**Background**

Crews on service trucks, trailers and small quays load pumps, engines and crates where no forklift can go. They need a small davit crane, worked by hand by one person, that bolts down beside the load space. Light loads come up from well below the bed. Heavy ones need only a short lift and a swing aboard. It never lifts people. We expect to sell 1,000 a year.

**Goals**

- Heavy loads, boom level: 800 kg at 0.8 m from the slewing axis and 400 kg at 1.15 m.
- Raise the 800 kg load through at least 1.2 m.
- Light loads: 200 kg on a hook with at least 6 m of travel, at no more than 120 N on the hoist's handle, rising at least 35 mm a turn.
- Hook at least 2.1 m above the bed with the boom raised and at full reach.
- Slew a full circle, with no more than 200 N of push at 200 kg. One control locks it, at least every 90 degrees, and can be freed with the load hanging.
- A load stays where it is when the user lets go.
- Change reach by hand, without tools, with no load on.

**Constraints**

- Existing beds have eight M16 fixings on a 220 mm square, at the corners and mid-sides. The foot must stay within 320 mm square.
- Heavy loads hang on the users' own 6 x 18 chain to EN 818-2, held at any link.
- For travel, the level boom reaches no more than 1.2 m from the slewing axis.
- Mass no more than 80 kg.
- No yielding at 125 percent of the loads above.
- It stands outdoors all year in rain, road dirt and salt spray.

---

**Two lifts that want different machines**

I rate the crane a little above the brief: 8,900 N at 0.895 m with the boom in, 4,450 N at 1.315 m with it out, and 2,225 N on the rope. The worst moment is 8,900 N x 0.895 m = 8.0 kN·m, with the boom in. With it out the moment is 5.9 kN·m.

One winch can't do both jobs. At 120 N, a 198 mm crank gives 149 J a turn, which lifts 800 kg by 19 mm before friction. It would also need a thicker rope, over larger sheaves. So the winch lifts light loads, and a hydraulic jack lifts the boom with heavy loads chained to it.

| Choice | Alternative | Why it loses |
|---|---|---|
| Long ram from the mast's foot, 238 mm arm with the boom level | Short ram high on the mast, 120 mm arm | 800 kg at 0.8 m needs 52 kN, more than a 5 t jack lifts, and the mast takes all 6.3 kN·m: 250 MPa, where the long ram leaves it about 170 |
| Telescoping boom | Fixed boom | With the chain held at 1.15 m and the rope sheave ahead of it, the tip stands at about 1.3 m, past the 1.2 m travel limit |
| Slewing bushes 203 mm apart | Bushes 100 mm apart | 200 kg then takes about 230 N to slew |
| Dog in a drilled seat | Friction clamp on the spigot | 15 kN x 0.1 x 37.5 mm = 56 N·m, no more than a 40 N push at the hook gives |

**Getting the ram's force past the mast**

The jack stands on a pin 90 mm ahead of the mast's axis and 80 mm above the flange. It pushes the boom 240 mm from its pivot. A 416 mm stroke swings the boom from 60 degrees down to 60 up. With the boom level the jack needs 8.0 kN·m / 0.238 m = 34 kN. The peak is about 36 kN, near 40 degrees up, so the relief valve is set to 45 kN.

The ram leans only slightly, so the mast feels 5.3 kN sideways at the pivot. Just above the jack's lugs, 0.93 m lower, that is 4.9 kN·m, or 197 MPa in a 70 x 70 x 5 tube, plus 19 MPa of pull.

The 70 x 70 x 4 outer boom would see 277 MPa over the jack. An 8 mm strap on its top wall and the jack's lugs below bring that down. At the lugs' front end the lower wall has about 210 MPa.

**Holding 8 kN·m and still turning by hand**

The mast bolts to a spigot that turns in two PTFE-lined bushes in the pedestal and stands on a plastic disk. Each bush takes 8.0 / 0.203 = 39 kN. The spigot's weakest section is the lock groove, with about 6.2 kN·m on 29 cm³, or 212 MPa.

The groove's floor has eight seats. A clamping lever drives a 12 mm dog into one of them and tightens on a spacer. The dog stops 0.8 mm short of the seat's bottom, so it takes none of the mast's moment and can be undone under load. Eased two and a quarter turns, it leaves the seat but still reaches 1.7 mm into the groove, so the mast can't lift out.

The dog's size comes from sloping beds. On a 4 degree side slope the rated load can yield a 7 mm dog (38 mm² x 370 MPa x 37.5 mm = 0.53 kN·m). The brief names no slope, so I set 5 degrees, and the manual allows no steeper bed. There the load turns the mast with 8.0 x sin 5° = 0.70 kN·m, or 19.7 kN on the dog, 35.4 mm from the axis. About 4.9 mm from the dog's root, that is 97 N·m on 170 mm³, or 570 MPa in a stud that yields at 640. The seat's side bears the 19.7 kN on only about 12 x 3.1 mm, at 530 MPa, above the spigot's 355, so its edge can bruise. A harder steel for the spigot has to be worked out, and the trial must show that the dog still comes free. The 13 mm seats take section from the groove, and the spigot's bore of only 36 mm gives it back.

A bent tube on the mast swings up as a slewing lever, which puts the hand about 0.56 m from the axis.

**A rope inside a sliding boom**

The 60 x 60 x 4 inner boom has four pin holes 140 mm apart, which gives 420 mm of adjustment. At full reach 300 mm of it stays inside the outer boom.

The rope runs inside both tubes, above the length pin. The tip sheave sits in a 52 mm space, so the rope bends to only 43 mm, or 8.6 rope diameters. The heel sheave slides 18.5 mm each way along its axle to follow the rope across the drum.

At the tip the rope leaves through a slotted plate. When the boom is steeply down, the rope lies on a 15 mm radius saddle there. Behind this plate, and left of the rope, stands the keyhole plate for the chain.

**Pieces, materials and processes**

At 1,000 a year, stock tube and laser-cut plate, welded in fixtures, need no dedicated dies.

| Pieces | Material | Process | What it asks of the shape |
|---|---|---|---|
| Base plate, flanges, gussets, lugs, strap, winch plate | S355 | Laser cut | Few thicknesses; clipped corners at welds |
| Wear plate, chain plate | S355 | Laser cut, then milled | Saddle and channel open to the cutter |
| Fork | S235 | Laser cut, bent, drilled | 10 mm inside radius in 8 mm plate |
| Mast, booms, pivot stub | S355 box tube | Sawn, drilled, slots milled | Square ends, rounded slots |
| Handle sleeves | S235 tube | Sawn | Plain lengths |
| Pedestal | S355 tube | Sawn, bored; seats finished after welding | Wall thick enough for seats and lock thread |
| Spigot | S355 as modelled; a harder steel to be chosen | Turned; lands ground after welding | Lands kept free of zinc |
| Bosses | S355 | Turned | Chamfered ends |
| Slewing handle; pump handle | S355 tube | Bent; sawn and notched | Bend radius of two diameters |
| Sheaves, length pin | C45, zinc plated | Turned | Round groove floors |
| Sheave axles | Stainless 304 | Turned, ground | Plain sleeves |
| Thrust disk | HDPE | Turned | Drain hole |

The weldments are hot-dip galvanized, so every hollow has vents.

**Bought parts**

- 5 t long-ram jack with hand pump
- 500 kg winch, geared 4.5:1 to order, with load brake and 10 m of 5 mm rope; on its fourth layer it still lifts 500 x 51/78 = 327 kg
- Hook, clamping lever, bushes, clips, chains and fasteners

**Order of assembly**

1. Weld and galvanize the pedestal, spigot, mast and both booms.
2. Fit the grease nipple, disk and bushes, lower in the spigot, then fit the lock.
3. Bolt on the mast, then the winch.
4. Fit the sheaves on their axles.
5. Bolt the outer boom into the fork and pin the jack, leaving both free to turn.
6. Slide in the inner boom and pin it.
7. Fit the slewing handle, reeve the rope, stow the pump handle and proof-load.

**Check against the brief**

| Target | Verdict |
|---|---|
| 800 kg at 0.8 m; 400 kg at 1.15 m | Met: rated 907 kg at 0.895 m and 454 kg at 1.315 m |
| 800 kg raised 1.2 m | Met: 1.55 m |
| No yielding at 125 percent | Not met yet, and to be tested; the mast calculates to 270 MPa at 125 percent of its rating, against a yield of 355; the lock seat's edge exceeds that on a 5 degree slope and needs the harder spigot |
| 200 kg at 120 N | To be tested: 2,225 N x 39 / (4.5 x 198) = 97 N on the outermost layer, about 115 N with friction |
| 35 mm a turn | Met: π x 51 / 4.5 = 35.6 mm on the innermost rope layer, with the hook far down, and more on the others; the usual 6:1 gives only 27 mm there |
| 6 m of hook travel | Met: 7.5 m |
| Hook 2.1 m up | Met: over 2.2 m |
| Full circle, lock every 90 degrees, freed under load | Circle and lock met: no stop in the way, and eight seats 45 degrees apart. Freeing under load is to be tested, on a bed within 1 degree of level |
| Slewing push of 200 N at 200 kg | To be tested; about 115 N plus the boom's own share, at a friction of 0.06 |
| Load stays put | To be tested: jack valves, winch brake, and the slewing lock with the rated load on a 5 degree side slope; also friction alone, with the lock freed, at 1 degree |
| Reach changed without tools | Met: pin and clip |
| 1.2 m for travel | Met: 1.04 m |
| 80 kg | Not shown yet: 74.1 kg as modelled, which leaves 5.9 kg for the drum's clutch and the larger tip head |
| Bed fixings, 320 mm foot | Met: eight 18 mm holes on 220 mm, 280 mm plate |
| 6 x 18 chain | Not shown for every chain: 5.5 mm flanks pass between links nominally 18 - 2 x 6 = 6 mm apart, but the standard's tolerances can take up that 0.5 mm, so the flanks must be milled thinner, to suit the least gap |
| Weather and salt | To be tested; the bush seats and spigot lands have grease, not zinc |

I accept these weak spots, save where a change is named:

- Slewing is stiff with chained loads: an estimated 250 N at 4,450 N and 350 N at 8,900 N. Pushing on the load takes less.
- On a sloping bed a freed load swings downhill. With the rated load at 5 degrees, friction takes about 350 N x 0.56 m = 0.20 of the 0.70 kN·m. The other 0.50 kN·m asks 0.9 kN at the slewing lever, more than the user can hold. So the manual must forbid freeing the lock under load on a bed more than 1 degree off level. At 1 degree the load turns the mast with only 0.14 kN·m, which friction should hold. The buyer has yet to say whether crews can keep to that; if they can't, the mast needs a slewing brake.
- The small tip sheave wears the rope, which needs regular inspection. A worn rope can drop its load, and the sheave misses crane practice's least, 12.5 x 5 = 62.5 mm. One that large is about 69 mm over its rim and doesn't fit the 52 mm space. Still to be worked out are an open head that keeps the rope in its groove and off the saddle, its room beside the chain plate, and the new reach and mass.
- The hanging slewing handle must be swung up before the crane turns, or it meets the lock lever.
- Nothing limits the winch at the top, so the user must stop before the rope's eye meets the boom. Cranking on, or lowering the boom, can then break the rope, so the winch drum needs a clutch that holds 125 percent of the load and slips before the rope is overstressed. That need is missed. The clutch must hold 1.25 x 2,225 N x 39 mm = 108 N·m, which pulls 4.3 kN on the innermost layer; its lining, spring and room in the drum have to be worked out, and tried wet and salted. The model has neither this clutch nor the larger tip sheave, and both hold up its release, as do the harder spigot and the thinner flanks for the chain.

design.py (build123d, millimetres) builds the pieces and their assembly, and ends with product, the parts list, where each made piece names the folder of its shop programs. Its other words: bodies: what moves as one, the first standing still; joins: how the copies of a body hold; joints: a tree, each at 0 in the pose drawn; stops: copies that meet at the end of a range; loops: pins that close a linkage; couples: gears, screws, belts and cables; cables: drawn only; order: each copy with the way it comes from, and how far; show: about six seconds of the product at work; stands: false if it is held, hung or bolted down; mounted: what a wall, door or bench holds; comes_out: pulls right out; bends: pressed aside as the other moves; edge: stands at a table's edge; in_place: wound, tied or threaded where it sits; carries: the load of its use; yearly: how many are made in a year; spec: the ratings, loads, sizes and flows of such a product. Part 1 of 2:

FILE: design.py
import math

from build123d import *


# Pedestal
BASE, BASE_T, ANCHOR_PITCH, ANCHOR_HOLE = 280, 12, 110, 18  # eight holes for M16 anchor bolts
DRAIN = 25  # drain and zinc vent in base plate, thrust disk and fork
PEDESTAL_D, PEDESTAL_TOP = 101.6, 255
PEDESTAL_WALL, PEDESTAL_BORE = 12.5, 82  # the tube as bought, and as bored between the bushes
GUSSET_W, GUSSET_H, GUSSET_T, SNIPE = 75, 100, 6, 12
LOCK_Z, NIPPLE_Z = 189, 52
LOCK_THREAD, LOCK_LEVER, LOCK_SPACER = 16, 108, 15  # the lever tightens on its spacer, so the stud takes no share of the mast's moment
LOCK_STUD, DOG_D, DOG_L = 32, 12, 6.5  # a short dog, which bends less; the thread ends just clear of the spigot's land
LOCK_FREE = 810  # degrees that draw the dog out of its seat
NIPPLE_THREAD = 6  # DIN 71412 A
DISK_D, DISK_T, DISK_POCKET = 73, 6, 5
UPPER_BUSH, LOWER_BUSH = (80, 85, 40), (75, 80, 30)  # bore, outside and length of the ISO 3547 slewing bushes, in H7 seats
LAND_PLAY = 0.05  # the spigot's two lands are ground to f7
SPIGOT_BORE, NECK_D, NECK_L, BEVEL = 36, 78, 14, 11  # the neck is bevelled for a groove weld, ground flush, and has a 6 mm fillet under the flange
WAIST_D, WAIST_FROM, WAIST_TO, WAIST_RAMP = 74, 52, 165, 10  # leads the grease to both lands
GROOVE_D, GROOVE_W = 75, 14  # the eased stud runs in it and keeps the mast down
SEATS, SEAT_D, SEAT_DEPTH, DRILL_POINT = 8, 13, 4.5, 118  # holes in the groove's floor take the dog
SPIGOT_Z = BASE_T + DISK_T
FLANGE_D, FLANGE_T, FLANGE_TOP, FLANGE_PCD, FLANGE_HOLE, FLANGE_BOLTS = 180, 15, 292, 140, 15.5, 6
FLANGE_Z = FLANGE_TOP - 2 * FLANGE_T

# Mast; side views have x forward and y up
MAST, MAST_TOP, PIVOT_Z = 70, 1256, 1320
MAST_WALL, WEEP_Z = 5, 14  # rain and zinc run out at the mast's foot
PLATE_T, BOLT_HOLE = 8, 16.5  # lugs, fork, strap, winch and chain plates; holes for the M16 cross bolts
LUG_GAP = 52
FOOT_X, FOOT_Z, FOOT_R, FOOT_TOE = 90, 372, 19, 80  # the jack's lower pin, and the lug round it
FORK_GAP, FORK_BEND, FORK_R = 78, 10, 25
FORK_L = 90
WINCH_PLATE_W, WINCH_PLATE_H, WINCH_PLATE_Z = 100, 188, 968
WINCH_SCREWS = [(x, z) for x in (-16, 16) for z in (14, 104)]  # from the plate's lower edge
WINCH_THREAD, WINCH_RELIEF = 8, 10  # M8; the mast's holes clear the screws' tips and vent the lap
SLEEVE_L = 70
HOLDER_D, HOLDER_WALL, HOLDER_Z = 30, 4, 618
PUMP_HANDLE_D, PUMP_HANDLE_L, GRIP_L, GRIP_END = 20, 570, 100, 3
PUMP_HANDLE_WALL, HANDLE_WALL = 4, 4
NOTCH_W, NOTCH_L = 5, 10  # takes the cross pin of the jack's release screw
SLEEVE_D, SLEEVE_WALL, HANDLE_Z = 32, 3, 739
HANDLE_D, HANDLE_R, HANDLE_BEND, HANDLE_CHAMFER = 25, 50, 93.5, 0.5
HANDLE_STUB, HANDLE_LEG, HANDLE_CLIP, HANDLE_HOLE = 99, 510, 8, 4.5
HANDLE_LEAN, HANDLE_SWING = 2.3, 157.7  # it rests against the flanges, and swings up to the winch's shaft
KEEPER_Y, KEEPER_Z, KEEPER_THREAD, KEEPER_OFF = 12, 775, 4, 4  # screw of the handle's chain, and its spacer

# Boom; x runs from the pivot to the tip, y is square to it
BOOM_ANGLE = 36
BOOM_UP, BOOM_DOWN = 60, 60  # its ends above and below level
BOOM_Y = 70  # the tubes' axis above the pivot
OUTER, INNER, BOOM_WALL = 70, 60, 4
TAIL, MOUTH, TIP = -110, 810, 1460
INNER_L = 950
HEEL_SHEAVE, TIP_SHEAVE = -75, 1395
HEEL_SLOT_W, HEEL_SLOT_L, HEEL_SLOT_R = 56, 75, 10  # room for the heel sheave and its travel
STRAP_X, STRAP_L, STRAP_W, STRAP_VENT = 265, 340, 48, 35  # doubles the top wall over the jack
VENT = 12  # zinc vents in the mast, the strap and over the stub
STUB_W, STUB_L, STUB_WALL = 50, 65, 5
BOSS_HOLE, BOSS_D, BOSS_PLAY = 28, 27.8, 0.5
EYE_X, EYE_Y, EYE_R, LUG_X, LUG_L = 240, -4, 20, 145, 150  # the jack's upper pin, and the lug round it
PIN_X, PIN_D, PIN_L, PIN_HOLE, PIN_CLIP, CLIP_HOLE = 680, 12, 84, 13, 77, 3
PIN_HEAD_D, PIN_HEAD_T = 16, 4
PIN_TAP, PIN_DRILL, PIN_CORE = 11, 14, 3.3  # M4 for the chain's screw
PIN_PITCH, PIN_HOLES = 140, 4
WEAR_W, WEAR_L, WEAR_T = 54, 85, 5
SLOT_W, SLOT_L, SLOT_X = 16, 46, 17  # the rope's slot, from the tip
RUN_W, SADDLE_R, SADDLE_X = 8, 15, 5  # the rope runs out of the slot: rearward through a gap, forward over a saddle
TUBE_SLOT_X = 15  # the tube's own slot stays clear of the rope
CHAIN_PLATE_X, CHAIN_PLATE_L, CHAIN_PLATE_GAP = 1240, 130, 5  # it stands left of the rope's plane
KEY_X, KEY_Y, KEY_D, KEY_W, KEY_L, NOSE_Y, NOSE_R = 75, 22, 24, 8, 24, 38, 30  # keyhole for EN 818-2 chain 6 x 18
KEY_WEB, WEB_W = 5.5, 25  # the slot's flanks pass between alternate links, which stand 6 apart
ROPE_D, ROPE_GROOVE, GROOVE_ANGLE = 5, 6, 45
SHEAVE_RIM, SHEAVE_HUB = 16, 36
TIP_SHEAVE_D, TIP_ROOT, TIP_SHEAVE_W = 49, 38, 50  # the tube's wall keeps the rope in the groove
HEEL_SHEAVE_D, HEEL_ROOT, HEEL_SHEAVE_W = 76, 58, 25  # it slides along its axle, in line with the rope on the drum
AXLE_D, AXLE_HOLE, AXLE_PROUD = 24.96, 25.5, 1  # a sleeve ground to 25 f7; it passes the left wall and is bolted to the right one
SHEAVE_BUSH, BUSH_LEAD = (25, 28, 25), 0.36  # ISO 3547, in an H7 seat; all bushes and seats are led in by 0.36 per mm
HOOK_Z, HOOK_TURN = 1038, 250  # bottom of the rope's eye
HOOK_TRAVEL = 7500  # leaves three turns of the 10 m rope on the drum

# Bought units
JACK_D, JACK_TOP, JACK_ROD, JACK_EYE, JACK_FOOT = 68, 595, 28, 21, 45
PISTON_D, PISTON_L, PISTON_TOP = 35, 30, 550
OVERLOAD = 45000  # newtons at which the jack's valve opens: 125 percent of the rated lift
JACK_BASE, JACK_BASE_T = 34, 5  # top of the base, above the lower pin
PUMP_Y, LINK_FOOT, LINK_TOP = -62, (28, 59), (25, 129)  # x and z on the jack
WINCH_W, WINCH_T, DRUM_Y, DRUM_Z, CRANK_R = 92, 3, 72, 152, 198  # from the foot of the winch's base
MODULE, GEAR_TEETH, PINION_TEETH, MESH = 2, 63, 14, 20
DRUM_CORE, DRUM_W = 46, 58  # the rope's room between flange and gear
LAYER, FULL_LAYERS, TOP_TURNS = 0.9 * ROPE_D, 3, 5  # the rope on the drum
LATCH = (6.5, 0, -22)  # its pivot, from the hook's eye
LINK_WIRE, LINK_PITCH, LINK_W = 2, 14, 8.5
PIN_WIRE, HANDLE_WIRE = 2.5, 4  # the R-clips
FERRULE_TOP, FERRULE_L = 76, 26  # from the bottom of the rope's eye
HEX = {8: (13, 5.3, 6.8), 14: (21, 8.8, 12.8), 16: (24, 10, 14.8)}  # across flats, head, nut
STRUCTURAL_AF, SHORT_THREAD = 27, 28  # EN 14399-4 M16: the plain shank passes both cheeks of a pivot
WASHER_D = {8: (8.4, 16), 14: (15, 28), 16: (17, 30)}
WASHER_T = {8: 1.6, 14: 2.5, 16: 3}


def sin(degrees):
    return math.sin(math.radians(degrees))


def cos(degrees):
    return math.cos(math.radians(degrees))


SEAT_CONE = SEAT_D / 2 / math.tan(math.radians(DRILL_POINT / 2))
SPIGOT_L = FLANGE_Z + NECK_L - SPIGOT_Z
UPPER_LAND, LOWER_LAND = UPPER_BUSH[0] - LAND_PLAY, LOWER_BUSH[0] - LAND_PLAY
JACK_LINE, *JACK_ENDS = (Vector(EYE_X, EYE_Y).rotate(Axis.Z, a) + Vector(-FOOT_X, PIVOT_Z - FOOT_Z) for a in (BOOM_ANGLE, BOOM_UP, -BOOM_DOWN))
JACK_OPEN, JACK_CLOSED = (line.length for line in JACK_ENDS)
JACK_STROKE = JACK_OPEN - JACK_CLOSED
STUB_HOLE = STUB_L - BOOM_Y + OUTER / 2  # from the stub's open end
PIVOT_BOSS_L, EYE_BOSS_L = FORK_GAP - 2 * BOSS_PLAY, (LUG_GAP - JACK_EYE) / 2 - BOSS_PLAY
INNER_HOLES = [PIN_X - TIP + INNER_L + i * PIN_PITCH for i in range(PIN_HOLES)]  # from the inner boom's rear end
TIP_AXLE_L, HEEL_AXLE_L = (tube - BOOM_WALL + AXLE_PROUD for tube in (INNER, OUTER))
HEEL_FLOAT = (OUTER - HEEL_SHEAVE_W) / 2 - BOOM_WALL
SHAFT_GAP = MODULE * (GEAR_TEETH + PINION_TEETH) / 2
SHAFT_Y, SHAFT_Z = DRUM_Y + SHAFT_GAP * sin(MESH), DRUM_Z - SHAFT_GAP * cos(MESH)
COIL_D = DRUM_CORE + ROPE_D + 2 * FULL_LAYERS * LAYER  # middle of the top layer
TURNS = [(ROPE_D + 0.1) * (i + 0.5) - DRUM_W / 2 for i in range(TOP_TURNS)]
TIP_R, HEEL_R = (TIP_ROOT + ROPE_D) / 2, (HEEL_ROOT + ROPE_D) / 2
HEEL_DROP = HEEL_R - TIP_R  # below the tube's axis, so that the rope runs along the boom
SADDLE_Z = WEAR_T - SADDLE_R * sin(BOOM_DOWN)
UP = (Align.CENTER, Align.CENTER, Align.MIN)
DOWN = (Align.CENTER, Align.CENTER, Align.MAX)


def across(y, z, x=0):
    """A place whose z axis points along x."""
    return Location((x, y, z), (0, 90, 0))


def make_base_plate():
    with BuildPart() as plate:
        with BuildSketch():
            RectangleRounded(BASE, BASE, 3)
        extrude(amount=BASE_T)
        with Locations(*[p for p in GridLocations(ANCHOR_PITCH, ANCHOR_PITCH, 3, 3) if p.position.length]):
            Hole(ANCHOR_HOLE / 2)
        Hole(DRAIN / 2)
    return plate.part


def make_tube(d, wall, length):
    with BuildPart() as tube:
        Cylinder(d / 2, length, align=UP)
        Hole(d / 2 - wall)
    return tube.part


def make_box_tube(w, h, wall, length):
    with BuildPart() as tube:
        with BuildSketch():
            RectangleRounded(w, h, 1.5 * wall)
            RectangleRounded(w - 2 * wall, h - 2 * wall, 0.5 * wall, mode=Mode.SUBTRACT)
        extrude(amount=length)
    return tube.part


def pedestal_bore():
    """Radius and height, from the mouth down: upper seat, relief, lower seat."""
    top, upper, lower, relief = PEDESTAL_TOP - BASE_T, UPPER_BUSH[1] / 2, LOWER_BUSH[1] / 2, PEDESTAL_BORE / 2
    step, lead = top - UPPER_BUSH[2], DISK_POCKET + LOWER_BUSH[2]
    return [(upper + BUSH_LEAD, top), (upper, top - 1), (upper, step), (relief, step),
            (relief, lead + (relief - lower) / BUSH_LEAD), (lower, lead), (lower, DISK_POCKET)]


def make_pedestal():
    with BuildPart() as pedestal:
        add(make_tube(PEDESTAL_D, PEDESTAL_WALL, PEDESTAL_TOP - BASE_T))
        with BuildSketch(Plane.XZ):
            Polygon((0, DISK_POCKET), (0, PEDESTAL_TOP - BASE_T), *pedestal_bore(), align=None)
        revolve(axis=Axis.Z, mode=Mode.SUBTRACT)
        with Locations(across(0, LOCK_Z - BASE_T, -PEDESTAL_D / 2)):
            Hole(LOCK_THREAD / 2, 2 * PEDESTAL_WALL)
        with Locations(Location((0, -PEDESTAL_D / 2, NIPPLE_Z - BASE_T), (90, 0, 0))):
            Hole(NIPPLE_THREAD / 2, 2 * PEDESTAL_WALL)
    return pedestal.part


def make_gusset():
    with BuildPart() as gusset:
        with BuildSketch():
            Polygon((SNIPE, 0), (GUSSET_W, 0), (GUSSET_W, 3), (3, GUSSET_H), (0, GUSSET_H), (0, SNIPE), align=None)
        extrude(amount=GUSSET_T)
    return gusset.part


def make_thrust_disk():
    with BuildPart() as disk:
        Cylinder(DISK_D / 2, DISK_T, align=UP)
        chamfer(disk.edges().filter_by(GeomType.CIRCLE), 1)
        Hole(DRAIN / 2)
    return disk.part


def make_spigot():
    upper, lower, waist, neck = UPPER_LAND / 2, LOWER_LAND / 2, WAIST_D / 2, NECK_D / 2
    top = FLANGE_Z + NECK_L
    with BuildPart() as spigot:
        with BuildSketch(Plane.XZ):
            with Locations((0, -SPIGOT_Z)):
                Polygon((0, SPIGOT_Z), (lower - 1, SPIGOT_Z), (lower, SPIGOT_Z + 1), (lower, WAIST_FROM - 2), (waist, WAIST_FROM), (waist, WAIST_TO),
                        (upper, WAIST_TO + WAIST_RAMP), (upper, FLANGE_Z), (neck, FLANGE_Z), (neck, top - BEVEL), (neck - BEVEL, top), (0, top), align=None)
            with Locations((GROOVE_D / 2, LOCK_Z - SPIGOT_Z)):
                Rectangle(10, GROOVE_W, align=(Align.MIN, Align.CENTER), mode=Mode.SUBTRACT)
        revolve(axis=Axis.Z)
        with PolarLocations(GROOVE_D / 2 - SEAT_DEPTH, SEATS), Locations(across(0, LOCK_Z - SPIGOT_Z)):
            Cylinder(SEAT_D / 2, SEAT_DEPTH + 1, align=UP, mode=Mode.SUBTRACT)
            Cone(0.02 * SEAT_D / 2, SEAT_D / 2, 0.98 * SEAT_CONE, align=DOWN, mode=Mode.SUBTRACT)  # the drill's point
        Hole(SPIGOT_BORE / 2)
    return spigot.part


def make_mast_flange():
    with BuildPart() as flange:
        Cylinder(FLANGE_D / 2, FLANGE_T, align=UP)
        with PolarLocations(FLANGE_PCD / 2, FLANGE_BOLTS, 90):
            Hole(FLANGE_HOLE / 2)
    return flange.part


def make_spigot_flange():
    with BuildPart() as flange:
        add(make_mast_flange())
        Hole(NECK_D / 2 + 0.2)
    return flange.part


def make_mast():
    with BuildPart() as mast:
        add(make_box_tube(MAST, MAST, MAST_WALL, MAST_TOP - FLANGE_TOP))
        with Locations(*[Location((x, MAST / 2, WINCH_PLATE_Z - FLANGE_TOP + z), (90, 0, 0)) for x, z in WINCH_SCREWS]):
            Hole(WINCH_RELIEF / 2, 2 * MAST_WALL)
        with Locations(across(KEEPER_Y, KEEPER_Z - FLANGE_TOP, MAST / 2)):
            Hole(KEEPER_THREAD / 2, 2 * MAST_WALL)
        with Locations(across(0, WEEP_Z, MAST / 2)):
            Hole(VENT / 2, 2 * MAST_WALL)
    return mast.part


def lug_outline(a, b, centre, r):
    """From a round an eye of radius r to b, counter-clockwise, and straight back."""
    def touch(point, side):
        ray = Vector(point) - Vector(centre)
        return Vector(centre) + r * ray.normalized().rotate(Axis.Z, side * math.degrees(math.acos(r / ray.length)))

    with BuildSketch() as lug:
        with BuildLine():
            Polyline(touch(b, -1), b, a, touch(a, 1))
            TangentArc(touch(a, 1), touch(b, -1), tangent=touch(a, 1) - Vector(a))
        make_face()
    return lug.sketch


def make_foot_lug():
    eye = (FOOT_X, FOOT_Z - FLANGE_TOP)
    top = eye[1] + FOOT_R
    with BuildPart() as lug:
        with BuildSketch():
            add(lug_outline((FOOT_TOE, 0), (MAST / 2, top), eye, FOOT_R))
            Polygon((MAST / 2 + SNIPE, 0), (FOOT_TOE, 0), (MAST / 2, top), (MAST / 2, SNIPE), align=None)
        extrude(amount=PLATE_T)
        with Locations(eye):
            Hole(BOLT_HOLE / 2)
    return lug.part


def fork_cheek():
    """One side of the fork above its bend."""
    return lug_outline((FORK_L / 2, PLATE_T + FORK_BEND), (-FORK_L / 2, PLATE_T + FORK_BEND), (0, PIVOT_Z - MAST_TOP), FORK_R)


def make_fork():
    wide, bend = FORK_GAP + 2 * PLATE_T, FORK_BEND + PLATE_T
    with BuildPart() as fork:
        with BuildSketch(Plane.YZ.offset(-FORK_L / 2)):
            RectangleRounded(4 * bend, wide, bend, align=(Align.MIN, Align.CENTER))
            with Locations((PLATE_T, 0)):
                RectangleRounded(4 * bend, FORK_GAP, FORK_BEND, align=(Align.MIN, Align.CENTER), mode=Mode.SUBTRACT)
        extrude(amount=FORK_L)
        split(bisect_by=Plane.XZ.offset(-bend))
        with BuildSketch(Plane.XY.offset(FORK_GAP / 2), Plane.XY.offset(-wide / 2)):
            add(fork_cheek())
        extrude(amount=PLATE_T, dir=(0, 0, 1))
        with Locations((0, PIVOT_Z - MAST_TOP)):
            Hole(BOLT_HOLE / 2)
        with Locations(Plane.XZ):
            Hole(DRAIN / 2)
    return fork.part


def make_winch_plate():
    with BuildPart() as plate:
        with BuildSketch():
            RectangleRounded(WINCH_PLATE_W, WINCH_PLATE_H, 2, align=(Align.CENTER, Align.MIN))
        extrude(amount=PLATE_T)
        with Locations(*WINCH_SCREWS):
            Hole(WINCH_THREAD / 2)
    return plate.part


def make_handle_holder():
    return make_tube(HOLDER_D, HOLDER_WALL, SLEEVE_L)


def make_handle_sleeve():
    return make_tube(SLEEVE_D, SLEEVE_WALL, SLEEVE_L)


def make_pump_handle():
    with BuildPart() as handle:
        add(make_tube(PUMP_HANDLE_D, PUMP_HANDLE_WALL, PUMP_HANDLE_L))
        with BuildSketch(Plane.YZ):
            SlotOverall(2 * NOTCH_L, NOTCH_W, rotation=90)
        extrude(amount=PUMP_HANDLE_D, both=True, mode=Mode.SUBTRACT)
    return handle.part


def make_slewing_handle():
    with BuildPart() as handle:
        with BuildLine(Plane.XZ) as path:
            Line((HANDLE_CLIP, 0), (HANDLE_CLIP - HANDLE_STUB, 0))
            bend = CenterArc((HANDLE_CLIP - HANDLE_STUB, -HANDLE_R), HANDLE_R, 90, HANDLE_BEND)
            Line(bend @ 1, bend @ 1 + (bend % 1) * HANDLE_LEG)
        with BuildSketch(Plane.YZ.offset(HANDLE_CLIP)):
            Circle(HANDLE_D / 2)
            Circle(HANDLE_D / 2 - HANDLE_WALL, mode=Mode.SUBTRACT)
        sweep(path=path.line)
        chamfer([end.outer_wire().edge() for end in handle.faces().filter_by(GeomType.PLANE)], HANDLE_CHAMFER)
        Hole(HANDLE_HOLE / 2, HANDLE_D)
    return handle.part


def make_outer_boom():
    with BuildPart() as boom:
        add(make_box_tube(OUTER, OUTER, BOOM_WALL, MOUTH - TAIL))
        with Locations(across(-HEEL_DROP, HEEL_SHEAVE - TAIL, -OUTER / 2)):
            Hole(BOLT_HOLE / 2)
            Hole(AXLE_HOLE / 2, 2 * BOOM_WALL)
        with Locations(across(0, PIN_X - TAIL)):
            Hole(PIN_HOLE / 2)
        with BuildSketch(Plane.XZ):
            RectangleRounded(HEEL_SLOT_W, 2 * HEEL_SLOT_L, HEEL_SLOT_R)
            with Locations((0, -TAIL)):
                Circle(VENT / 2)
        extrude(amount=OUTER, mode=Mode.SUBTRACT)
    return boom.part


def make_boom_strap():
    with BuildPart() as strap:
        with BuildSketch() as outline:
            Rectangle(STRAP_L, STRAP_W)
            chamfer(outline.vertices(), STRAP_W / 3)
        extrude(amount=PLATE_T)
        with GridLocations(STRAP_L - 2 * STRAP_VENT, 0, 2, 1):
            Hole(VENT / 2)
    return strap.part


def make_pivot_stub():
    with BuildPart() as stub:
        add(make_box_tube(OUTER, STUB_W, STUB_WALL, STUB_L))
        with Locations(across(0, STUB_HOLE)):
            Hole(BOSS_HOLE / 2)
    return stub.part


def make_boss(d, length):
    with BuildPart() as boss:
        Cylinder(d / 2, length, align=UP)
        chamfer(boss.edges().filter_by(GeomType.CIRCLE), 1)
        Hole(BOLT_HOLE / 2)
    return boss.part


def make_pivot_boss():
    return make_boss(BOSS_D, PIVOT_BOSS_L)


def make_eye_boss():
    return make_boss(BOSS_D, EYE_BOSS_L)

def make_boom_lug():
    back, rear = BOOM_Y - OUTER / 2 - EYE_Y, LUG_X - EYE_X
    with BuildPart() as lug:
        with BuildSketch():
            add(lug_outline((rear, back - 4), (rear + LUG_L, back - 4), (0, 0), EYE_R))
            with Locations((rear + LUG_L / 2, back - 2)):
                Rectangle(LUG_L, 4)
        extrude(amount=PLATE_T)
        Hole(BOLT_HOLE / 2)
    return lug.part


def make_inner_boom():
    with BuildPart() as boom:
        add(make_box_tube(INNER, INNER, BOOM_WALL, INNER_L))
        with Locations(*[across(0, z) for z in INNER_HOLES]):
            Hole(PIN_HOLE / 2)
        with Locations(across(0, TIP_SHEAVE - TIP + INNER_L, -INNER / 2)):
            Hole(BOLT_HOLE / 2)
            Hole(AXLE_HOLE / 2, 2 * BOOM_WALL)
        with BuildSketch(Plane.XZ):
            with Locations((0, INNER_L - (TUBE_SLOT_X + WEAR_L) / 2)):
                SlotOverall(WEAR_L - TUBE_SLOT_X, SLOT_W, rotation=90)
        extrude(amount=INNER, mode=Mode.SUBTRACT)
    return boom.part


def wear_plate_blank():
    with BuildSketch() as blank:
        RectangleRounded(WEAR_L, WEAR_W, 2, align=(Align.MAX, Align.CENTER))
        with Locations((-SLOT_X - SLOT_L / 2, 0)):
            SlotOverall(SLOT_L, SLOT_W, mode=Mode.SUBTRACT)
            Rectangle(WEAR_L, RUN_W, align=(Align.MAX, Align.CENTER), mode=Mode.SUBTRACT)
    return blank.sketch


def make_wear_plate():
    with BuildPart() as plate:
        with BuildSketch():
            add(wear_plate_blank())
        extrude(amount=WEAR_T)
        with Locations(Location((-SADDLE_X, 0, SADDLE_Z), (90, 0, 0))):
            Torus(SADDLE_R + RUN_W / 2, RUN_W / 2, mode=Mode.SUBTRACT)
    return plate.part

def make_chain_plate():
    with BuildPart() as plate:
        with BuildSketch():
            add(lug_outline((0, -5), (CHAIN_PLATE_L, -5), (KEY_X, -NOSE_Y), NOSE_R))
            Rectangle(CHAIN_PLATE_L, 5, align=(Align.MIN, Align.MAX))
            with Locations((KEY_X, -KEY_Y)):
                Circle(KEY_D / 2, mode=Mode.SUBTRACT)
            SlotCenterPoint((KEY_X, -KEY_Y - KEY_L / 2), (KEY_X, -KEY_Y - KEY_L), KEY_W, mode=Mode.SUBTRACT)
        extrude(amount=PLATE_T)
        with BuildSketch(Plane.XY.offset(KEY_WEB)):  # channel for the link that lies across the slot
            SlotCenterPoint((KEY_X, -NOSE_Y - NOSE_R), (KEY_X, -KEY_Y), WEB_W)
        extrude(amount=PLATE_T, mode=Mode.SUBTRACT)
    return plate.part


def make_sheave(d, root, width):
    r, flank, seat = ROPE_GROOVE / 2, GROOVE_ANGLE / 2, SHEAVE_BUSH[1] / 2
    with BuildPart() as sheave:
        Cylinder(SHEAVE_HUB / 2, width)
        Cylinder(d / 2, SHEAVE_RIM)
        with BuildSketch(Plane.XZ):  # rope groove
            with BuildLine():
                floor = CenterArc((root / 2 + r, 0), r, 90 + flank, 180 - GROOVE_ANGLE)
                Polyline(floor @ 1, floor @ 1 + (floor % 1) * d, floor @ 0 - (floor % 0) * d, floor @ 0)
            make_face()
        revolve(axis=Axis.Z, mode=Mode.SUBTRACT)
        Hole(seat)
        with Locations((0, 0, width / 2)):
            Cone(seat, seat + BUSH_LEAD, 1, align=DOWN, mode=Mode.SUBTRACT)
    return sheave.part


def make_tip_sheave():
    return make_sheave(TIP_SHEAVE_D, TIP_ROOT, TIP_SHEAVE_W)


def make_heel_sheave():
    return make_sheave(HEEL_SHEAVE_D, HEEL_ROOT, HEEL_SHEAVE_W)


def make_tip_axle():
    return make_boss(AXLE_D, TIP_AXLE_L)


def make_heel_axle():
    return make_boss(AXLE_D, HEEL_AXLE_L)


def make_length_pin():
    with BuildPart() as pin:
        Cylinder(PIN_D / 2, PIN_L, align=DOWN)
        chamfer(pin.edges().sort_by(Axis.Z)[0], 1.5)
        Cylinder(PIN_HEAD_D / 2, PIN_HEAD_T, align=UP)
        with Locations((0, 0, PIN_HEAD_T)):
            Hole(KEEPER_THREAD / 2, PIN_TAP)
            Hole(PIN_CORE / 2, PIN_DRILL)
        with Locations(across(0, -PIN_CLIP)):
            Hole(CLIP_HOLE / 2)
    return pin.part


# Bought parts
def make_hexagon(af, height):
    with BuildPart() as hexagon:
        with BuildSketch():
            RegularPolygon(af / 2, 6, major_radius=False)
        extrude(amount=height)
        chamfer(hexagon.edges().filter_by(Plane.XY), 0.03 * af)
    return hexagon.part


def make_bolt(d, length, af=None):
    with BuildPart() as bolt:
        Cylinder(d / 2, length, align=DOWN)
        chamfer(bolt.edges().sort_by(Axis.Z)[0], 0.6)
        add(make_hexagon(af or HEX[d][0], HEX[d][1]))
    return bolt.part


def make_nut(d, collar=0):
    af, _, height = HEX[d]
    with BuildPart() as nut:
        add(make_hexagon(af, height))
        if collar:
            with Locations((0, 0, height)):
                Cone(0.46 * af, 0.4 * af, collar, align=UP)
        Hole(d / 2)
    return nut.part


def make_washer(d):
    bore, outside = WASHER_D[d]
    return make_tube(outside, (outside - bore) / 2, WASHER_T[d])


def make_bush(bore, d, length):
    with BuildPart() as bush:
        Cylinder(d / 2, length, align=UP)
        chamfer(bush.edges().filter_by(GeomType.CIRCLE), 1, BUSH_LEAD, reference=bush.faces().filter_by(GeomType.CYLINDER)[0])
        Hole(bore / 2)
        with Locations((0, -d / 2, 0)):
            Box(0.3, d, length, align=UP, mode=Mode.SUBTRACT)  # the joint
    return bush.part


def make_chain_screw():
    with BuildPart() as screw:
        Cylinder(KEEPER_THREAD, 3.1, align=UP)
        fillet(screw.edges().sort_by(Axis.Z)[-1], 1.6)
        Cylinder(KEEPER_THREAD / 2, 10, align=DOWN)
        with Locations((0, 0, 3.1)), PolarLocations(0, 2, angular_range=180):
            Box(4, 1, 3, mode=Mode.SUBTRACT)
    return screw.part


def make_grease_nipple():
    with BuildPart() as nipple:
        with BuildSketch(Plane.XZ):
            Polygon((0, -5.5), (3, -5.5), (3, 3), (2.45, 4.4), (2.45, 5.8), (3.25, 6.8), (3.25, 7.9), (1.6, 10.5), (0, 10.5), align=None)
        revolve(axis=Axis.Z)
        add(make_hexagon(7, 3))
    return nipple.part


def make_lock_stud():
    with BuildPart() as stud:
        Cylinder(LOCK_THREAD / 2, LOCK_STUD - DOG_L, align=DOWN)
        Cylinder(DOG_D / 2, LOCK_STUD, align=DOWN)
        chamfer(stud.edges().sort_by(Axis.Z)[0], 0.3)
        Cylinder(11, 9, align=UP)
        Cylinder(5, 40, align=UP)
        with Locations((0, 0, 39.2)):  # the screw that keeps the lever on
            Cylinder(6.5, 4, align=UP)
        fillet(stud.edges().sort_by(Axis.Z)[-1], 1.5)
    return stud.part


def make_lock_lever():
    with BuildPart() as lever:
        for x, z, w, h in (0, 30, 9, 8.5), (30, 37, 8, 6.5), (65, 45, 8, 4.5), (LOCK_LEVER, 51, 8.5, 4):
            with BuildSketch(Plane.YZ.offset(x)):
                with Locations((0, z)):
                    Ellipse(w, h)
        loft()
        fillet(lever.edges().group_by(Axis.X)[-1], 1.5)
        with Locations((0, 0, 9)):
            Cone(12.5, 11, 30, align=UP)
        with Locations((0, 0, 39)):
            Cylinder(7, 10, align=UP, mode=Mode.SUBTRACT)
        Hole(5.1)
    return lever.part


def clip_loop(wire, pin):
    """Centre and radius of an R-clip's loop, and the centre of the bend beside the pin."""
    side = Vector(math.sqrt((pin / 2 + 2.5 * wire + 0.05) ** 2 - (3.2 * wire) ** 2), 3.2 * wire)
    return Vector(-side.X - wire * math.sqrt(4.4 ** 2 - 0.8 ** 2), 2.4 * wire), 2.4 * wire, side


def make_r_clip(wire, pin):
    loop, r, side = clip_loop(wire, pin)
    back, grip = Vector(-side.X, side.Y), side.length - 2 * wire
    with BuildPart() as clip:
        with BuildLine() as path:
            arc = Line((pin / 2 + 4.5 * wire, 0), (loop.X, 0))
            for end in loop + (back - loop).normalized() * r, back.normalized() * grip, side.normalized() * grip, side + Vector(1.54, -1.28) * wire:
                arc = TangentArc(arc @ 1, end, tangent=arc % 1)
        with BuildSketch(Plane.YZ.offset(pin / 2 + 4.5 * wire)):
            Circle(wire / 2)
        sweep(path=path.line)
    return clip.part


def make_chain(start, slack, end, roll):
    """Links along a hanging curve in the xy plane; the end links hang straight down from start and end."""
    with BuildPart() as link:
        with BuildSketch(mode=Mode.PRIVATE) as middle:
            SlotOverall(LINK_PITCH + LINK_WIRE, LINK_W - LINK_WIRE)
        with BuildSketch(middle.wire().location_at(0)):
            Circle(LINK_WIRE / 2)
        sweep(path=middle.wire())
    a, b = (Vector(p) - Vector(0, LINK_PITCH) for p in (start, end))
    curve = Spline(a, *slack, b, tangents=[(0, -1), (0, 1)])
    count = 2 * math.ceil(curve.length / (2 * LINK_PITCH))
    joints = [Vector(start), *(curve @ (i / count) for i in range(count + 1)), Vector(end)]
    return Part([Pos((p + q) / 2) * Rot(0, 0, math.degrees(math.atan2(q.Y - p.Y, q.X - p.X))) * Rot(roll + 90 * i, 0, 0) * link.solid()
                 for i, (p, q) in enumerate(zip(joints, joints[1:]))])


def make_jack_body():
    with BuildPart() as body:
        with BuildSketch(Plane.XZ):  # base, reservoir and its shoulder
            r = JACK_D / 2
            Polygon((0, JACK_BASE), (r + 8, JACK_BASE), (r + 3, JACK_BASE + 32), (r, JACK_BASE + 32), (r, JACK_TOP - 22), (r - 4, JACK_TOP - 16),
                    (r - 4, JACK_TOP - 13), (r - 2, JACK_TOP - 13), (r - 2, JACK_TOP - 9), (0, JACK_TOP - 9), align=None)
        revolve(axis=Axis.Z)
        with Locations((0, 0, JACK_TOP - 9)):
            add(make_hexagon(50, 9))  # top nut
        with BuildSketch(Plane.XY.offset(JACK_BASE)):
            with Locations((0, -17)):
                RectangleRounded(84, 118, 8)
        extrude(amount=-JACK_BASE_T)
        with BuildSketch(Plane.YZ.offset(JACK_FOOT / 2 - 11), Plane.YZ.offset(-JACK_FOOT / 2)):  # ears
            Circle(15)
            Rectangle(30, JACK_BASE, align=(Align.CENTER, Align.MIN))
            Circle(BOLT_HOLE / 2, mode=Mode.SUBTRACT)
        extrude(amount=11)
        with Locations((0, PUMP_Y + 8, JACK_BASE)):
            Box(24, 40, 18, align=UP)  # valve block
        with Locations((0, PUMP_Y, JACK_BASE)):
            Cylinder(10.5, 43, align=UP)  # pump barrel
            Cylinder(6.05, 43, align=UP, mode=Mode.SUBTRACT)
        with Locations((LINK_FOOT[0], PUMP_Y, JACK_BASE)):
            Box(14, 8, 33, align=UP)  # the link's ear
        with Locations(Location((LINK_FOOT[0], PUMP_Y, LINK_FOOT[1]), (90, 0, 0))):
            Hole(4.1, 5)
        with Locations(Plane((-24, -22, JACK_BASE + 11), z_dir=(-4, -2, 2.5))):  # release valve
            Cylinder(11, 24, align=UP)
            Cylinder(5, 42, align=UP)
            with Locations(across(0, 37)):
                Cylinder(2, 20)
        with Locations(Location((0, -r, 432), (90, 0, 0))):
            Cylinder(7, 6)  # fill plug, and its rib
            Box(2, 12, 12)
        with Locations((0, 0, PISTON_TOP)):  # cylinder bore
            Cylinder(PISTON_D / 2 + 0.1, JACK_STROKE + PISTON_L, align=DOWN, mode=Mode.SUBTRACT)
            Cylinder(JACK_ROD / 2 + 0.1, JACK_TOP, align=UP, mode=Mode.SUBTRACT)
    return body.part


def make_jack_rod():
    piston = PISTON_TOP - JACK_OPEN
    with BuildPart() as rod:
        with Locations((0, 0, -28)):
            Cylinder(JACK_ROD / 2, -28 - piston, align=DOWN)
        with Locations((0, 0, piston)):
            Cylinder(PISTON_D / 2, PISTON_L, align=DOWN)
        with Locations((0, 0, -28)):
            Cylinder(JACK_ROD / 2, 44, align=UP)
            with Locations((JACK_EYE / 2 + 5, 0, 0), (-JACK_EYE / 2 - 5, 0, 0)):
                Box(10, JACK_ROD, 44, align=UP, mode=Mode.SUBTRACT)
        with Locations((0, 0, -17)):  # groove under the eye
            Torus(JACK_ROD / 2, 1, mode=Mode.SUBTRACT)
        with Locations(across(0, 0)):
            Hole(BOLT_HOLE / 2)
    return rod.part


def make_jack_plunger():
    with BuildPart() as plunger:
        with Locations((0, 0, 7)):
            Cylinder(6, 82, align=DOWN)
        with Locations((0, 0, -26)):
            add(make_hexagon(13, 12))
        with Locations(Plane.XZ):
            Cylinder(3.5, 26)
    return plunger.part


def make_jack_link():
    with BuildPart() as link:
        with BuildSketch(Plane.XZ.offset(4.2), Plane.XZ.offset(-7.2)):
            SlotCenterPoint((Vector(LINK_FOOT) + Vector(LINK_TOP)) / 2, LINK_TOP, 15)
        extrude(amount=3)
        with Locations(Location((LINK_FOOT[0], 0, LINK_FOOT[1]), (90, 0, 0))):
            Cylinder(4, 17)
        with Locations(Location((LINK_TOP[0], 0, LINK_TOP[1]), (90, 0, 0))):
            Cylinder(3.5, 26)
    return link.part


def make_jack_socket():
    with BuildPart() as socket:
        with BuildSketch(Plane.XZ.offset(7.5), Plane.XZ.offset(-10.5)):
            with Locations((6, 4)):
                RectangleRounded(58, 28, 4)
            with Locations((0, 0), (LINK_TOP[0], 0)):
                Circle(3.6, mode=Mode.SUBTRACT)
        extrude(amount=3)
        with Locations(across(0, 24, 2)):
            Cylinder(13, 66)
        with Locations(across(0, 24, -6)):
            Cylinder(PUMP_HANDLE_D / 2 + 0.3, 66, mode=Mode.SUBTRACT)
        split(bisect_by=Plane((35, 0, 22), z_dir=(-3, 0, -2)))
    return socket.part


def make_winch_frame():
    side, pawl = WINCH_W / 2, (SHAFT_Y - 16, SHAFT_Z - 51)
    with BuildPart() as frame:
        with BuildSketch(Plane.YZ.offset(-side)) as cheek:
            Polygon((0, 0), (SHAFT_Y, 10), (SHAFT_Y + 26, SHAFT_Z), (DRUM_Y + 30, WINCH_PLATE_H - 2), (0, WINCH_PLATE_H - 2), align=None)
            fillet(cheek.vertices().filter_by(lambda v: v.X > 1), 25)
        extrude(amount=WINCH_W)
        with Locations((0, WINCH_T, 0)):
            Box(WINCH_W - 2 * WINCH_T, 200, 200, align=(Align.CENTER, Align.MIN, Align.MIN), mode=Mode.SUBTRACT)
        with Locations(*[Location((x, 0, z), (90, 0, 0)) for x, z in WINCH_SCREWS]):
            Hole(4.5, 2 * WINCH_T)
        with Locations(across(SHAFT_Y, SHAFT_Z)):
            Hole(7.1)
        with Locations(across(DRUM_Y, DRUM_Z, -5)):  # drum bolt, and the collar of its lock nut
            Cylinder(5, WINCH_W + 22)
        with Locations(across(DRUM_Y, DRUM_Z, -side - 7)):
            Cone(6.5, 8, 6, align=DOWN)
        with Locations(across(DRUM_Y, DRUM_Z, side), across(DRUM_Y, DRUM_Z, -side - 7), across(*pawl, -side - 7)):
            add(make_hexagon(16, 7))
        with Locations(across(*pawl, -12)):  # pawl shaft
            Cylinder(4.5, WINCH_W + 46)
        with BuildSketch(Plane.YZ.offset(side + 3)):  # pawl
            SlotCenterPoint((pawl[0] + 2, pawl[1] + 10), pawl, 12)
        extrude(amount=8)
        with Locations((side + 7, *pawl)):  # its spring
            Cylinder(1.5, 34, align=DOWN)
            with Locations((0, 0, -18)):
                Cylinder(4.5, 10)
    return frame.part


def gear_outline(teeth, turn):
    """Involute teeth of 20 degrees, with backlash."""
    pitch = MODULE * teeth / 2
    base = pitch * cos(20)

    def half(r):
        angle = math.acos(min(base / r, 1))
        return (math.pi / 2 - 0.2) / teeth + 0.0149 - math.tan(angle) + angle

    flank = [(r, half(r)) for r in (pitch + MODULE * k for k in (-1.25, -0.4, 0.2, 0.85))]
    tooth = [(r, -a) for r, a in flank] + flank[::-1]
    return [Vector(r, 0).rotate(Axis.Z, turn + 360 * i / teeth + math.degrees(a)) for i in range(teeth) for r, a in tooth]


def make_winch_drum():
    with BuildPart() as drum:
        Cylinder(DRUM_CORE / 2, WINCH_W - 2 * WINCH_T - 1)
        with Locations((0, 0, -DRUM_W / 2)):
            Cylinder(55, 3, align=DOWN)
        with BuildSketch(Plane.XY.offset(DRUM_W / 2)):
            Polygon(*gear_outline(GEAR_TEETH, MESH), align=None)
        extrude(amount=9)
        Hole(5.1)
    return drum.part


def make_winch_crank():
    side = WINCH_W / 2
    with BuildPart() as crank:
        with BuildSketch(Plane.XZ):
            with BuildLine():
                FilletPolyline((-side - 19, -20), (-side - 19, 16), (-side - 53, 38), (-side - 53, CRANK_R + 12), radius=10)
                offset(amount=3, kind=Kind.INTERSECTION)
            make_face()
        extrude(amount=12, both=True)
        with BuildSketch(Plane.YZ):
            with Locations((0, CRANK_R / 2 - 4)):
                SlotOverall(CRANK_R + 32, 24, rotation=90)
        extrude(amount=-2 * WINCH_W, mode=Mode.INTERSECT)
        for x, d, length in (-side - 32, 14, WINCH_W + 40), (-side - 10, 24, 9.5), (side + 0.5, 40, 3):
            with Locations(across(0, 0, x)):  # shaft, brake hub, ratchet wheel
                Cylinder(d / 2, length, align=UP)
        with BuildSketch(Plane(across(0, 0, DRUM_W / 2 - 1))):
            Polygon(*gear_outline(PINION_TEETH, MESH + 180 + 180 / PINION_TEETH), align=None)
        extrude(amount=11)
        with Locations(across(0, 0, side + 11)):
            Sphere(9, arc_size2=70)  # cap
        with Locations(across(0, 0, -side - 32)):
            add(make_hexagon(19, 10))
        with Locations((-side - 31.5, 0, 0)):
            Sphere(8)  # the nut's dome
        with Locations(across(0, CRANK_R, -side - 47)):  # the grip's pin, riveted over
            Cylinder(5, 92, align=DOWN)
    return crank.part


def make_winch_grip():
    with BuildPart() as grip:
        with BuildSketch(Plane.XZ):
            with BuildLine():
                ThreePointArc((12, 0), (13.5, 45), (12, 90))
                Polyline((12, 90), (0, 90), (0, 83), (5.1, 83), (5.1, 0), (12, 0))
            make_face()
        revolve(axis=Axis.Z)
    return grip.part


def make_rope_coil():
    with BuildPart() as coil:
        with BuildSketch(Plane.XZ):
            with Locations((DRUM_CORE / 2, 0)):
                Rectangle((COIL_D - DRUM_CORE) / 2 - 1, DRUM_W, align=(Align.MIN, Align.CENTER))
            with Locations(*[(COIL_D / 2, z) for z in TURNS]):
                Circle(ROPE_D / 2)
        revolve(axis=Axis.Z)
    return coil.part


def make_rope_eye():
    with BuildPart() as eye:
        with BuildLine(Plane.XZ) as path:
            FilletPolyline((-2.6, 60), (-2.6, 47), (-17, 0), (17, 0), (2.6, 47), (2.6, 60), radius=11)
        with BuildSketch(Plane.XY.offset(60)):
            with Locations((-2.6, 0)):
                Circle(ROPE_D / 2)
        sweep(path=path.line)
        with BuildSketch(Plane.XY.offset(FERRULE_TOP)):
            SlotOverall(3 * ROPE_D, 2 * ROPE_D)
        extrude(amount=-FERRULE_L)
    return eye.part


def make_hook():
    rows = [(0, -12, 180, 5, 4.5), (-9, -26, 140, 7.5, 6), (-21, -47, 168, 9.5, 7.5), (-17, -72, 225, 10, 8), (0, -80, 270, 10, 8),
            (17, -72, 320, 8.5, 7), (24, -57, 355, 6, 5.5), (28, -43, 335, 3.5, 3.5)]  # x, z, turn, half depth, half width
    with BuildPart() as hook:
        for x, z, turn, deep, wide in rows:
            with BuildSketch(Plane((x, 0, z), x_dir=(cos(turn), 0, sin(turn)), z_dir=(-sin(turn), 0, cos(turn)))):
                Ellipse(deep, wide)
        loft()
        with Locations(Plane.XZ):
            Torus(11, 4)
        with Locations((3, 0, -22)):
            Box(14, 6, 8)  # ear for the latch
        with Locations(Location(LATCH, (90, 0, 0))):
            Hole(1.6)
    return hook.part


def make_hook_latch():
    with BuildPart() as latch:
        with BuildSketch(Plane.XZ.offset(3.3), Plane.XZ.offset(-4.3)):
            Circle(3.5)
            Polygon((0, -3.5), (10, -22), (13, -24), (13.8, -23.4), (3, 2), align=None)
        extrude(amount=1)
        with BuildSketch(Plane.XZ):
            Polygon((13, -24), (13.8, -23.4), (6.3, -5.8), (5.4, -6.2), align=None)
        extrude(amount=4, both=True)
        with Locations(Plane.XZ):
            Cylinder(1.5, 11)
    return latch.part


def make_pump_grip():
    with BuildPart() as grip:
        Cylinder(PUMP_HANDLE_D / 2 + 2, GRIP_L, align=UP)
        fillet(grip.edges().sort_by(Axis.Z)[-1], 6)
        Cylinder(PUMP_HANDLE_D / 2 - 0.2, GRIP_L - GRIP_END, align=UP, mode=Mode.SUBTRACT)
    return grip.part


# Places
SIDE = Location(Plane((0, 0, 0), x_dir=(0, -1, 0), z_dir=(-1, 0, 0)))  # x forward, y up, z to the left
BOOM = SIDE * Pos(0, PIVOT_Z) * Rot(0, 0, BOOM_ANGLE)
JACK = Pos(0, -FOOT_X, FOOT_Z) * Rot(math.degrees(math.atan2(JACK_LINE.X, JACK_LINE.Y)), 0, 0)
WINCH = Pos(0, MAST / 2 + PLATE_T, WINCH_PLATE_Z)
LOCK = Pos(-PEDESTAL_D / 2 - LOCK_SPACER, 0, LOCK_Z) * Rot(0, -90, 0)
HOLDER_X = -(MAST + HOLDER_D) / 2
HANDLE = Pos(MAST / 2 + KEEPER_OFF + 1, (MAST + SLEEVE_D) / 2, HANDLE_Z) * Rot(HANDLE_LEAN, 0, 0)
HANDLE_CLIP_AT = HANDLE * Rot(0, -90, 0)
PIN_LOOP, PIN_LOOP_R, _ = clip_loop(PIN_WIRE, PIN_D)
PIN_AT = BOOM * Pos(PIN_X, BOOM_Y, OUTER / 2)
PIN = PIN_AT * Rot(0, 0, 90 - BOOM_ANGLE + math.degrees(math.atan2(PIN_LOOP.Y, -PIN_LOOP.X)))
SLOT_Y = BOOM_WALL - INNER / 2  # the rope drops plumb from the tip sheave into the tube's slot
ROPE_OUT = (BOOM * Pos(TIP_SHEAVE + (TIP_R + SLOT_Y * sin(BOOM_ANGLE)) / cos(BOOM_ANGLE), BOOM_Y + SLOT_Y)).position
ROPE_EYE = Pos(0, ROPE_OUT.Y, HOOK_Z)
HOOK = ROPE_EYE * Pos(0, 0, ROPE_D / 2 + 4.1 - 11) * Rot(0, 0, HOOK_TURN)
FLANGE_PLACES = list(PolarLocations(FLANGE_PCD / 2, FLANGE_BOLTS, 90))

WINCH_PLACES = [WINCH * Location((x, WINCH_T, z), (-90, 0, 0)) for x, z in WINCH_SCREWS]
LUGS = (LUG_GAP / 2, -LUG_GAP / 2 - PLATE_T)
# Cross bolts: z points to the nut; half the width that each spans
CROSS = {"pivot": (BOOM, FORK_GAP / 2 + PLATE_T), "eye": (BOOM * Pos(EYE_X, EYE_Y), LUG_GAP / 2 + PLATE_T),
         "foot": (SIDE * Pos(FOOT_X, FOOT_Z) * Rot(180, 0, 0), LUG_GAP / 2 + PLATE_T),
         "heel": (BOOM * Pos(HEEL_SHEAVE, BOOM_Y - HEEL_DROP), OUTER / 2), "tip": (BOOM * Pos(TIP_SHEAVE, BOOM_Y), INNER / 2)}
AXLE = {name: place for name, (place, _) in CROSS.items()}
HEAD = {name: place * Pos(0, 0, -half) * Rot(180, 0, 0) for name, (place, half) in CROSS.items()}
PIVOTS, SHEAVES = ("pivot", "eye", "foot"), ("heel", "tip")
SEAT = {name: place * Pos(0, 0, half + AXLE_PROUD * (name in SHEAVES)) for name, (place, half) in CROSS.items()}


def make_pin_chain():
    hang = (LINK_W - 2 * LINK_WIRE) / 2
    left, right = -OUTER / 2 - PIN_HEAD_T - LINK_WIRE / 2, PIN_CLIP - OUTER / 2
    return make_chain((left, hang), [(left, -42), (-31, -76), (2, -101), (30, -86), (right, -58)], (right, PIN_WIRE / 2 + 0.1 - PIN_LOOP.length - PIN_LOOP_R), 90)


def make_handle_chain():
    loop, r, _ = clip_loop(HANDLE_WIRE, HANDLE_D)
    centre = (HANDLE_CLIP_AT * Pos(loop)).position
    low = ((KEEPER_Y + centre.Y) / 2, centre.Z - 45)
    return make_chain((KEEPER_Y, KEEPER_Z + (LINK_W - 2 * LINK_WIRE) / 2), [(KEEPER_Y, centre.Z - 10), low], (centre.Y, centre.Z - r + HANDLE_WIRE / 2 + 0.1), 0)

if __name__ == "__main__":
    gusset, foot_lug, boom_lug, eye_boss = make_gusset(), make_foot_lug(), make_boom_lug(), make_eye_boss()
    flange_bolt, flange_washer, flange_nut = make_bolt(14, 65), make_washer(14), make_nut(14, 4.2)
    cross_bolt, washer, lock_nut = make_bolt(16, 100, STRUCTURAL_AF), make_washer(16), make_nut(16, 4.3)
    winch_screw, winch_washer, chain_screw, bush = make_bolt(8, 16), make_washer(8), make_chain_screw(), make_bush(*SHEAVE_BUSH)
    assembly = Compound(children=[
        Location() * make_base_plate(),  # Base plate-1
        Pos(0, 0, BASE_T) * make_pedestal(),  # Pedestal-1
        *[p * Pos(0, GUSSET_T / 2, BASE_T) * Rot(90, 0, 0) * gusset for p in PolarLocations(PEDESTAL_D / 2, 4, 45)],  # Gusset
        Pos(-ANCHOR_PITCH, ANCHOR_PITCH, BASE_T + WASHER_T[16]) * make_bolt(16, BASE_T + WASHER_T[16]),  # Anchor bolt-1
        Location((0, -PEDESTAL_D / 2, NIPPLE_Z), (90, 0, 0)) * make_grease_nipple(),  # Grease nipple-1
        LOCK * make_lock_stud(),  # Lock stud-1
        LOCK * make_lock_lever(),  # Lock lever-1
        LOCK * Pos(0, 0, -LOCK_SPACER) * make_tube(22, 2.75, LOCK_SPACER),  # Lock spacer-1
        Pos(0, 0, BASE_T) * make_thrust_disk(),  # Thrust disk-1
        Pos(0, 0, BASE_T + DISK_POCKET) * Rot(0, 0, 45) * make_bush(*LOWER_BUSH),  # Lower bush-1
        Pos(0, 0, PEDESTAL_TOP - UPPER_BUSH[2]) * Rot(0, 0, 45) * make_bush(*UPPER_BUSH),  # Upper bush-1
        Pos(0, 0, SPIGOT_Z) * make_spigot(),  # Spigot-1
        Pos(0, 0, FLANGE_Z) * make_spigot_flange(),  # Spigot flange-1
        Pos(0, 0, FLANGE_TOP - FLANGE_T) * make_mast_flange(),  # Mast flange-1
        *[p * Pos(0, 0, FLANGE_TOP + WASHER_T[14]) * flange_bolt for p in FLANGE_PLACES],  # Flange bolt
        *[p * Pos(0, 0, z) * flange_washer for z in (FLANGE_TOP, FLANGE_Z - WASHER_T[14]) for p in FLANGE_PLACES],  # Flange washer
        *[p * Location((0, 0, FLANGE_Z - WASHER_T[14]), (180, 0, 90)) * flange_nut for p in FLANGE_PLACES],  # Flange nut
        Pos(0, 0, FLANGE_TOP) * make_mast(),  # Mast-1
        *[SIDE * Pos(0, FLANGE_TOP, z) * foot_lug for z in LUGS],  # Foot lug
        SIDE * Pos(0, MAST_TOP) * make_fork(),  # Fork-1
        WINCH * Rot(90, 0, 0) * make_winch_plate(),  # Winch plate-1
        Pos(HOLDER_X, 0, HOLDER_Z) * make_handle_holder(),  # Handle holder-1
        Location((HOLDER_X, 0, FLANGE_TOP), (0, 0, 90)) * make_pump_handle(),  # Pump handle-1
        Pos(HOLDER_X, 0, FLANGE_TOP + PUMP_HANDLE_L + GRIP_END - GRIP_L) * make_pump_grip(),  # Pump grip-1
        across(HANDLE.position.Y, HANDLE_Z, -SLEEVE_L / 2) * make_handle_sleeve(),  # Handle sleeve-1
        HANDLE * make_slewing_handle(),  # Slewing handle-1
        HANDLE_CLIP_AT * make_r_clip(HANDLE_WIRE, HANDLE_D),  # Handle clip-1
        Location(Plane.YZ.offset(HANDLE.position.X)) * make_handle_chain(),  # Handle chain-1
        across(KEEPER_Y, KEEPER_Z, MAST / 2) * make_tube(8, 1.85, KEEPER_OFF),  # Chain spacer-1
        across(KEEPER_Y, KEEPER_Z, MAST / 2 + KEEPER_OFF + LINK_WIRE) * chain_screw,  # Chain screw-1
        BOOM * across(BOOM_Y, 0, TAIL) * make_outer_boom(),  # Outer boom-1
        BOOM * Location((STRAP_X, BOOM_Y + OUTER / 2, 0), (-90, 0, 0)) * make_boom_strap(),  # Boom strap-1
        BOOM * Location((0, -STUB_HOLE, 0), (-90, 0, 90)) * make_pivot_stub(),  # Pivot stub-1
        BOOM * Pos(0, 0, -PIVOT_BOSS_L / 2) * make_pivot_boss(),  # Pivot boss-1
        *[AXLE["eye"] * Pos(0, 0, z) * boom_lug for z in LUGS],  # Boom lug
        *[AXLE["eye"] * Pos(0, 0, z) * eye_boss for z in (LUG_GAP / 2 - EYE_BOSS_L, -LUG_GAP / 2)],  # Eye boss
        BOOM * across(BOOM_Y, 0, TIP - INNER_L) * make_inner_boom(),  # Inner boom-1
        BOOM * Location((TIP, BOOM_Y - INNER / 2, 0), (90, 0, 0)) * make_wear_plate(),  # Wear plate-1
        BOOM * Pos(CHAIN_PLATE_X, BOOM_Y - INNER / 2, CHAIN_PLATE_GAP) * make_chain_plate(),  # Chain plate-1
        AXLE["heel"] * make_heel_sheave(),  # Heel sheave-1
        AXLE["tip"] * make_tip_sheave(),  # Tip sheave-1
        *[AXLE[n] * Pos(0, 0, -SHEAVE_BUSH[2] / 2) * bush for n in SHEAVES],  # Sheave bush
        SEAT["heel"] * Pos(0, 0, -HEEL_AXLE_L) * make_heel_axle(),  # Heel axle-1
        SEAT["tip"] * Pos(0, 0, -TIP_AXLE_L) * make_tip_axle(),  # Tip axle-1
        HEAD["pivot"] * make_bolt(16, 125, STRUCTURAL_AF),  # Pivot bolt-1
        *[HEAD[n] * cross_bolt for n in ("eye", "foot", "heel")],  # Cross bolt
        HEAD["tip"] * make_bolt(16, 85),  # Tip bolt-1
        *[seat * washer for seat in SEAT.values()],  # Washer
        *[AXLE["foot"] * Pos(0, 0, z) * washer for z in (LUG_GAP / 2 - WASHER_T[16], -LUG_GAP / 2)],  # Washer
        Pos(-ANCHOR_PITCH, ANCHOR_PITCH, BASE_T) * washer,  # Washer-8
        *[SEAT[n] * Pos(0, 0, WASHER_T[16]) * washer for n in PIVOTS],  # Washer
        *[SEAT[n] * Pos(0, 0, 2 * WASHER_T[16]) * lock_nut for n in PIVOTS],  # Lock nut
        SEAT["heel"] * Pos(0, 0, WASHER_T[16]) * lock_nut,  # Lock nut-4
        SEAT["tip"] * Pos(0, 0, WASHER_T[16]) * make_nut(16, 1.2),  # Tip nut-1
        PIN * make_length_pin(),  # Length pin-1
        PIN * Pos(0, 0, -PIN_CLIP) * make_r_clip(PIN_WIRE, PIN_D),  # Pin clip-1
        PIN * Pos(0, 0, PIN_HEAD_T + LINK_WIRE) * chain_screw,  # Chain screw-2
        Location((0, PIN.position.Y, PIN.position.Z), (90, 0, 0)) * make_pin_chain(),  # Pin chain-1
        JACK * make_jack_body(),  # Jack body-1
        JACK * Pos(0, 0, JACK_LINE.length) * make_jack_rod(),  # Jack rod-1
        JACK * Pos(0, PUMP_Y, LINK_TOP[1]) * make_jack_plunger(),  # Jack plunger-1
        JACK * Pos(0, PUMP_Y, 0) * make_jack_link(),  # Jack link-1
        JACK * Pos(0, PUMP_Y, LINK_TOP[1]) * make_jack_socket(),  # Jack socket-1
        WINCH * make_winch_frame(),  # Winch frame-1
        WINCH * across(DRUM_Y, DRUM_Z) * make_winch_drum(),  # Winch drum-1
        WINCH * Pos(0, SHAFT_Y, SHAFT_Z) * make_winch_crank(),  # Winch crank-1
        WINCH * Location((-WINCH_W / 2 - 57, SHAFT_Y, SHAFT_Z + CRANK_R), (0, -90, 0)) * make_winch_grip(),  # Winch grip-1
        *[p * winch_washer for p in WINCH_PLACES],  # Winch washer
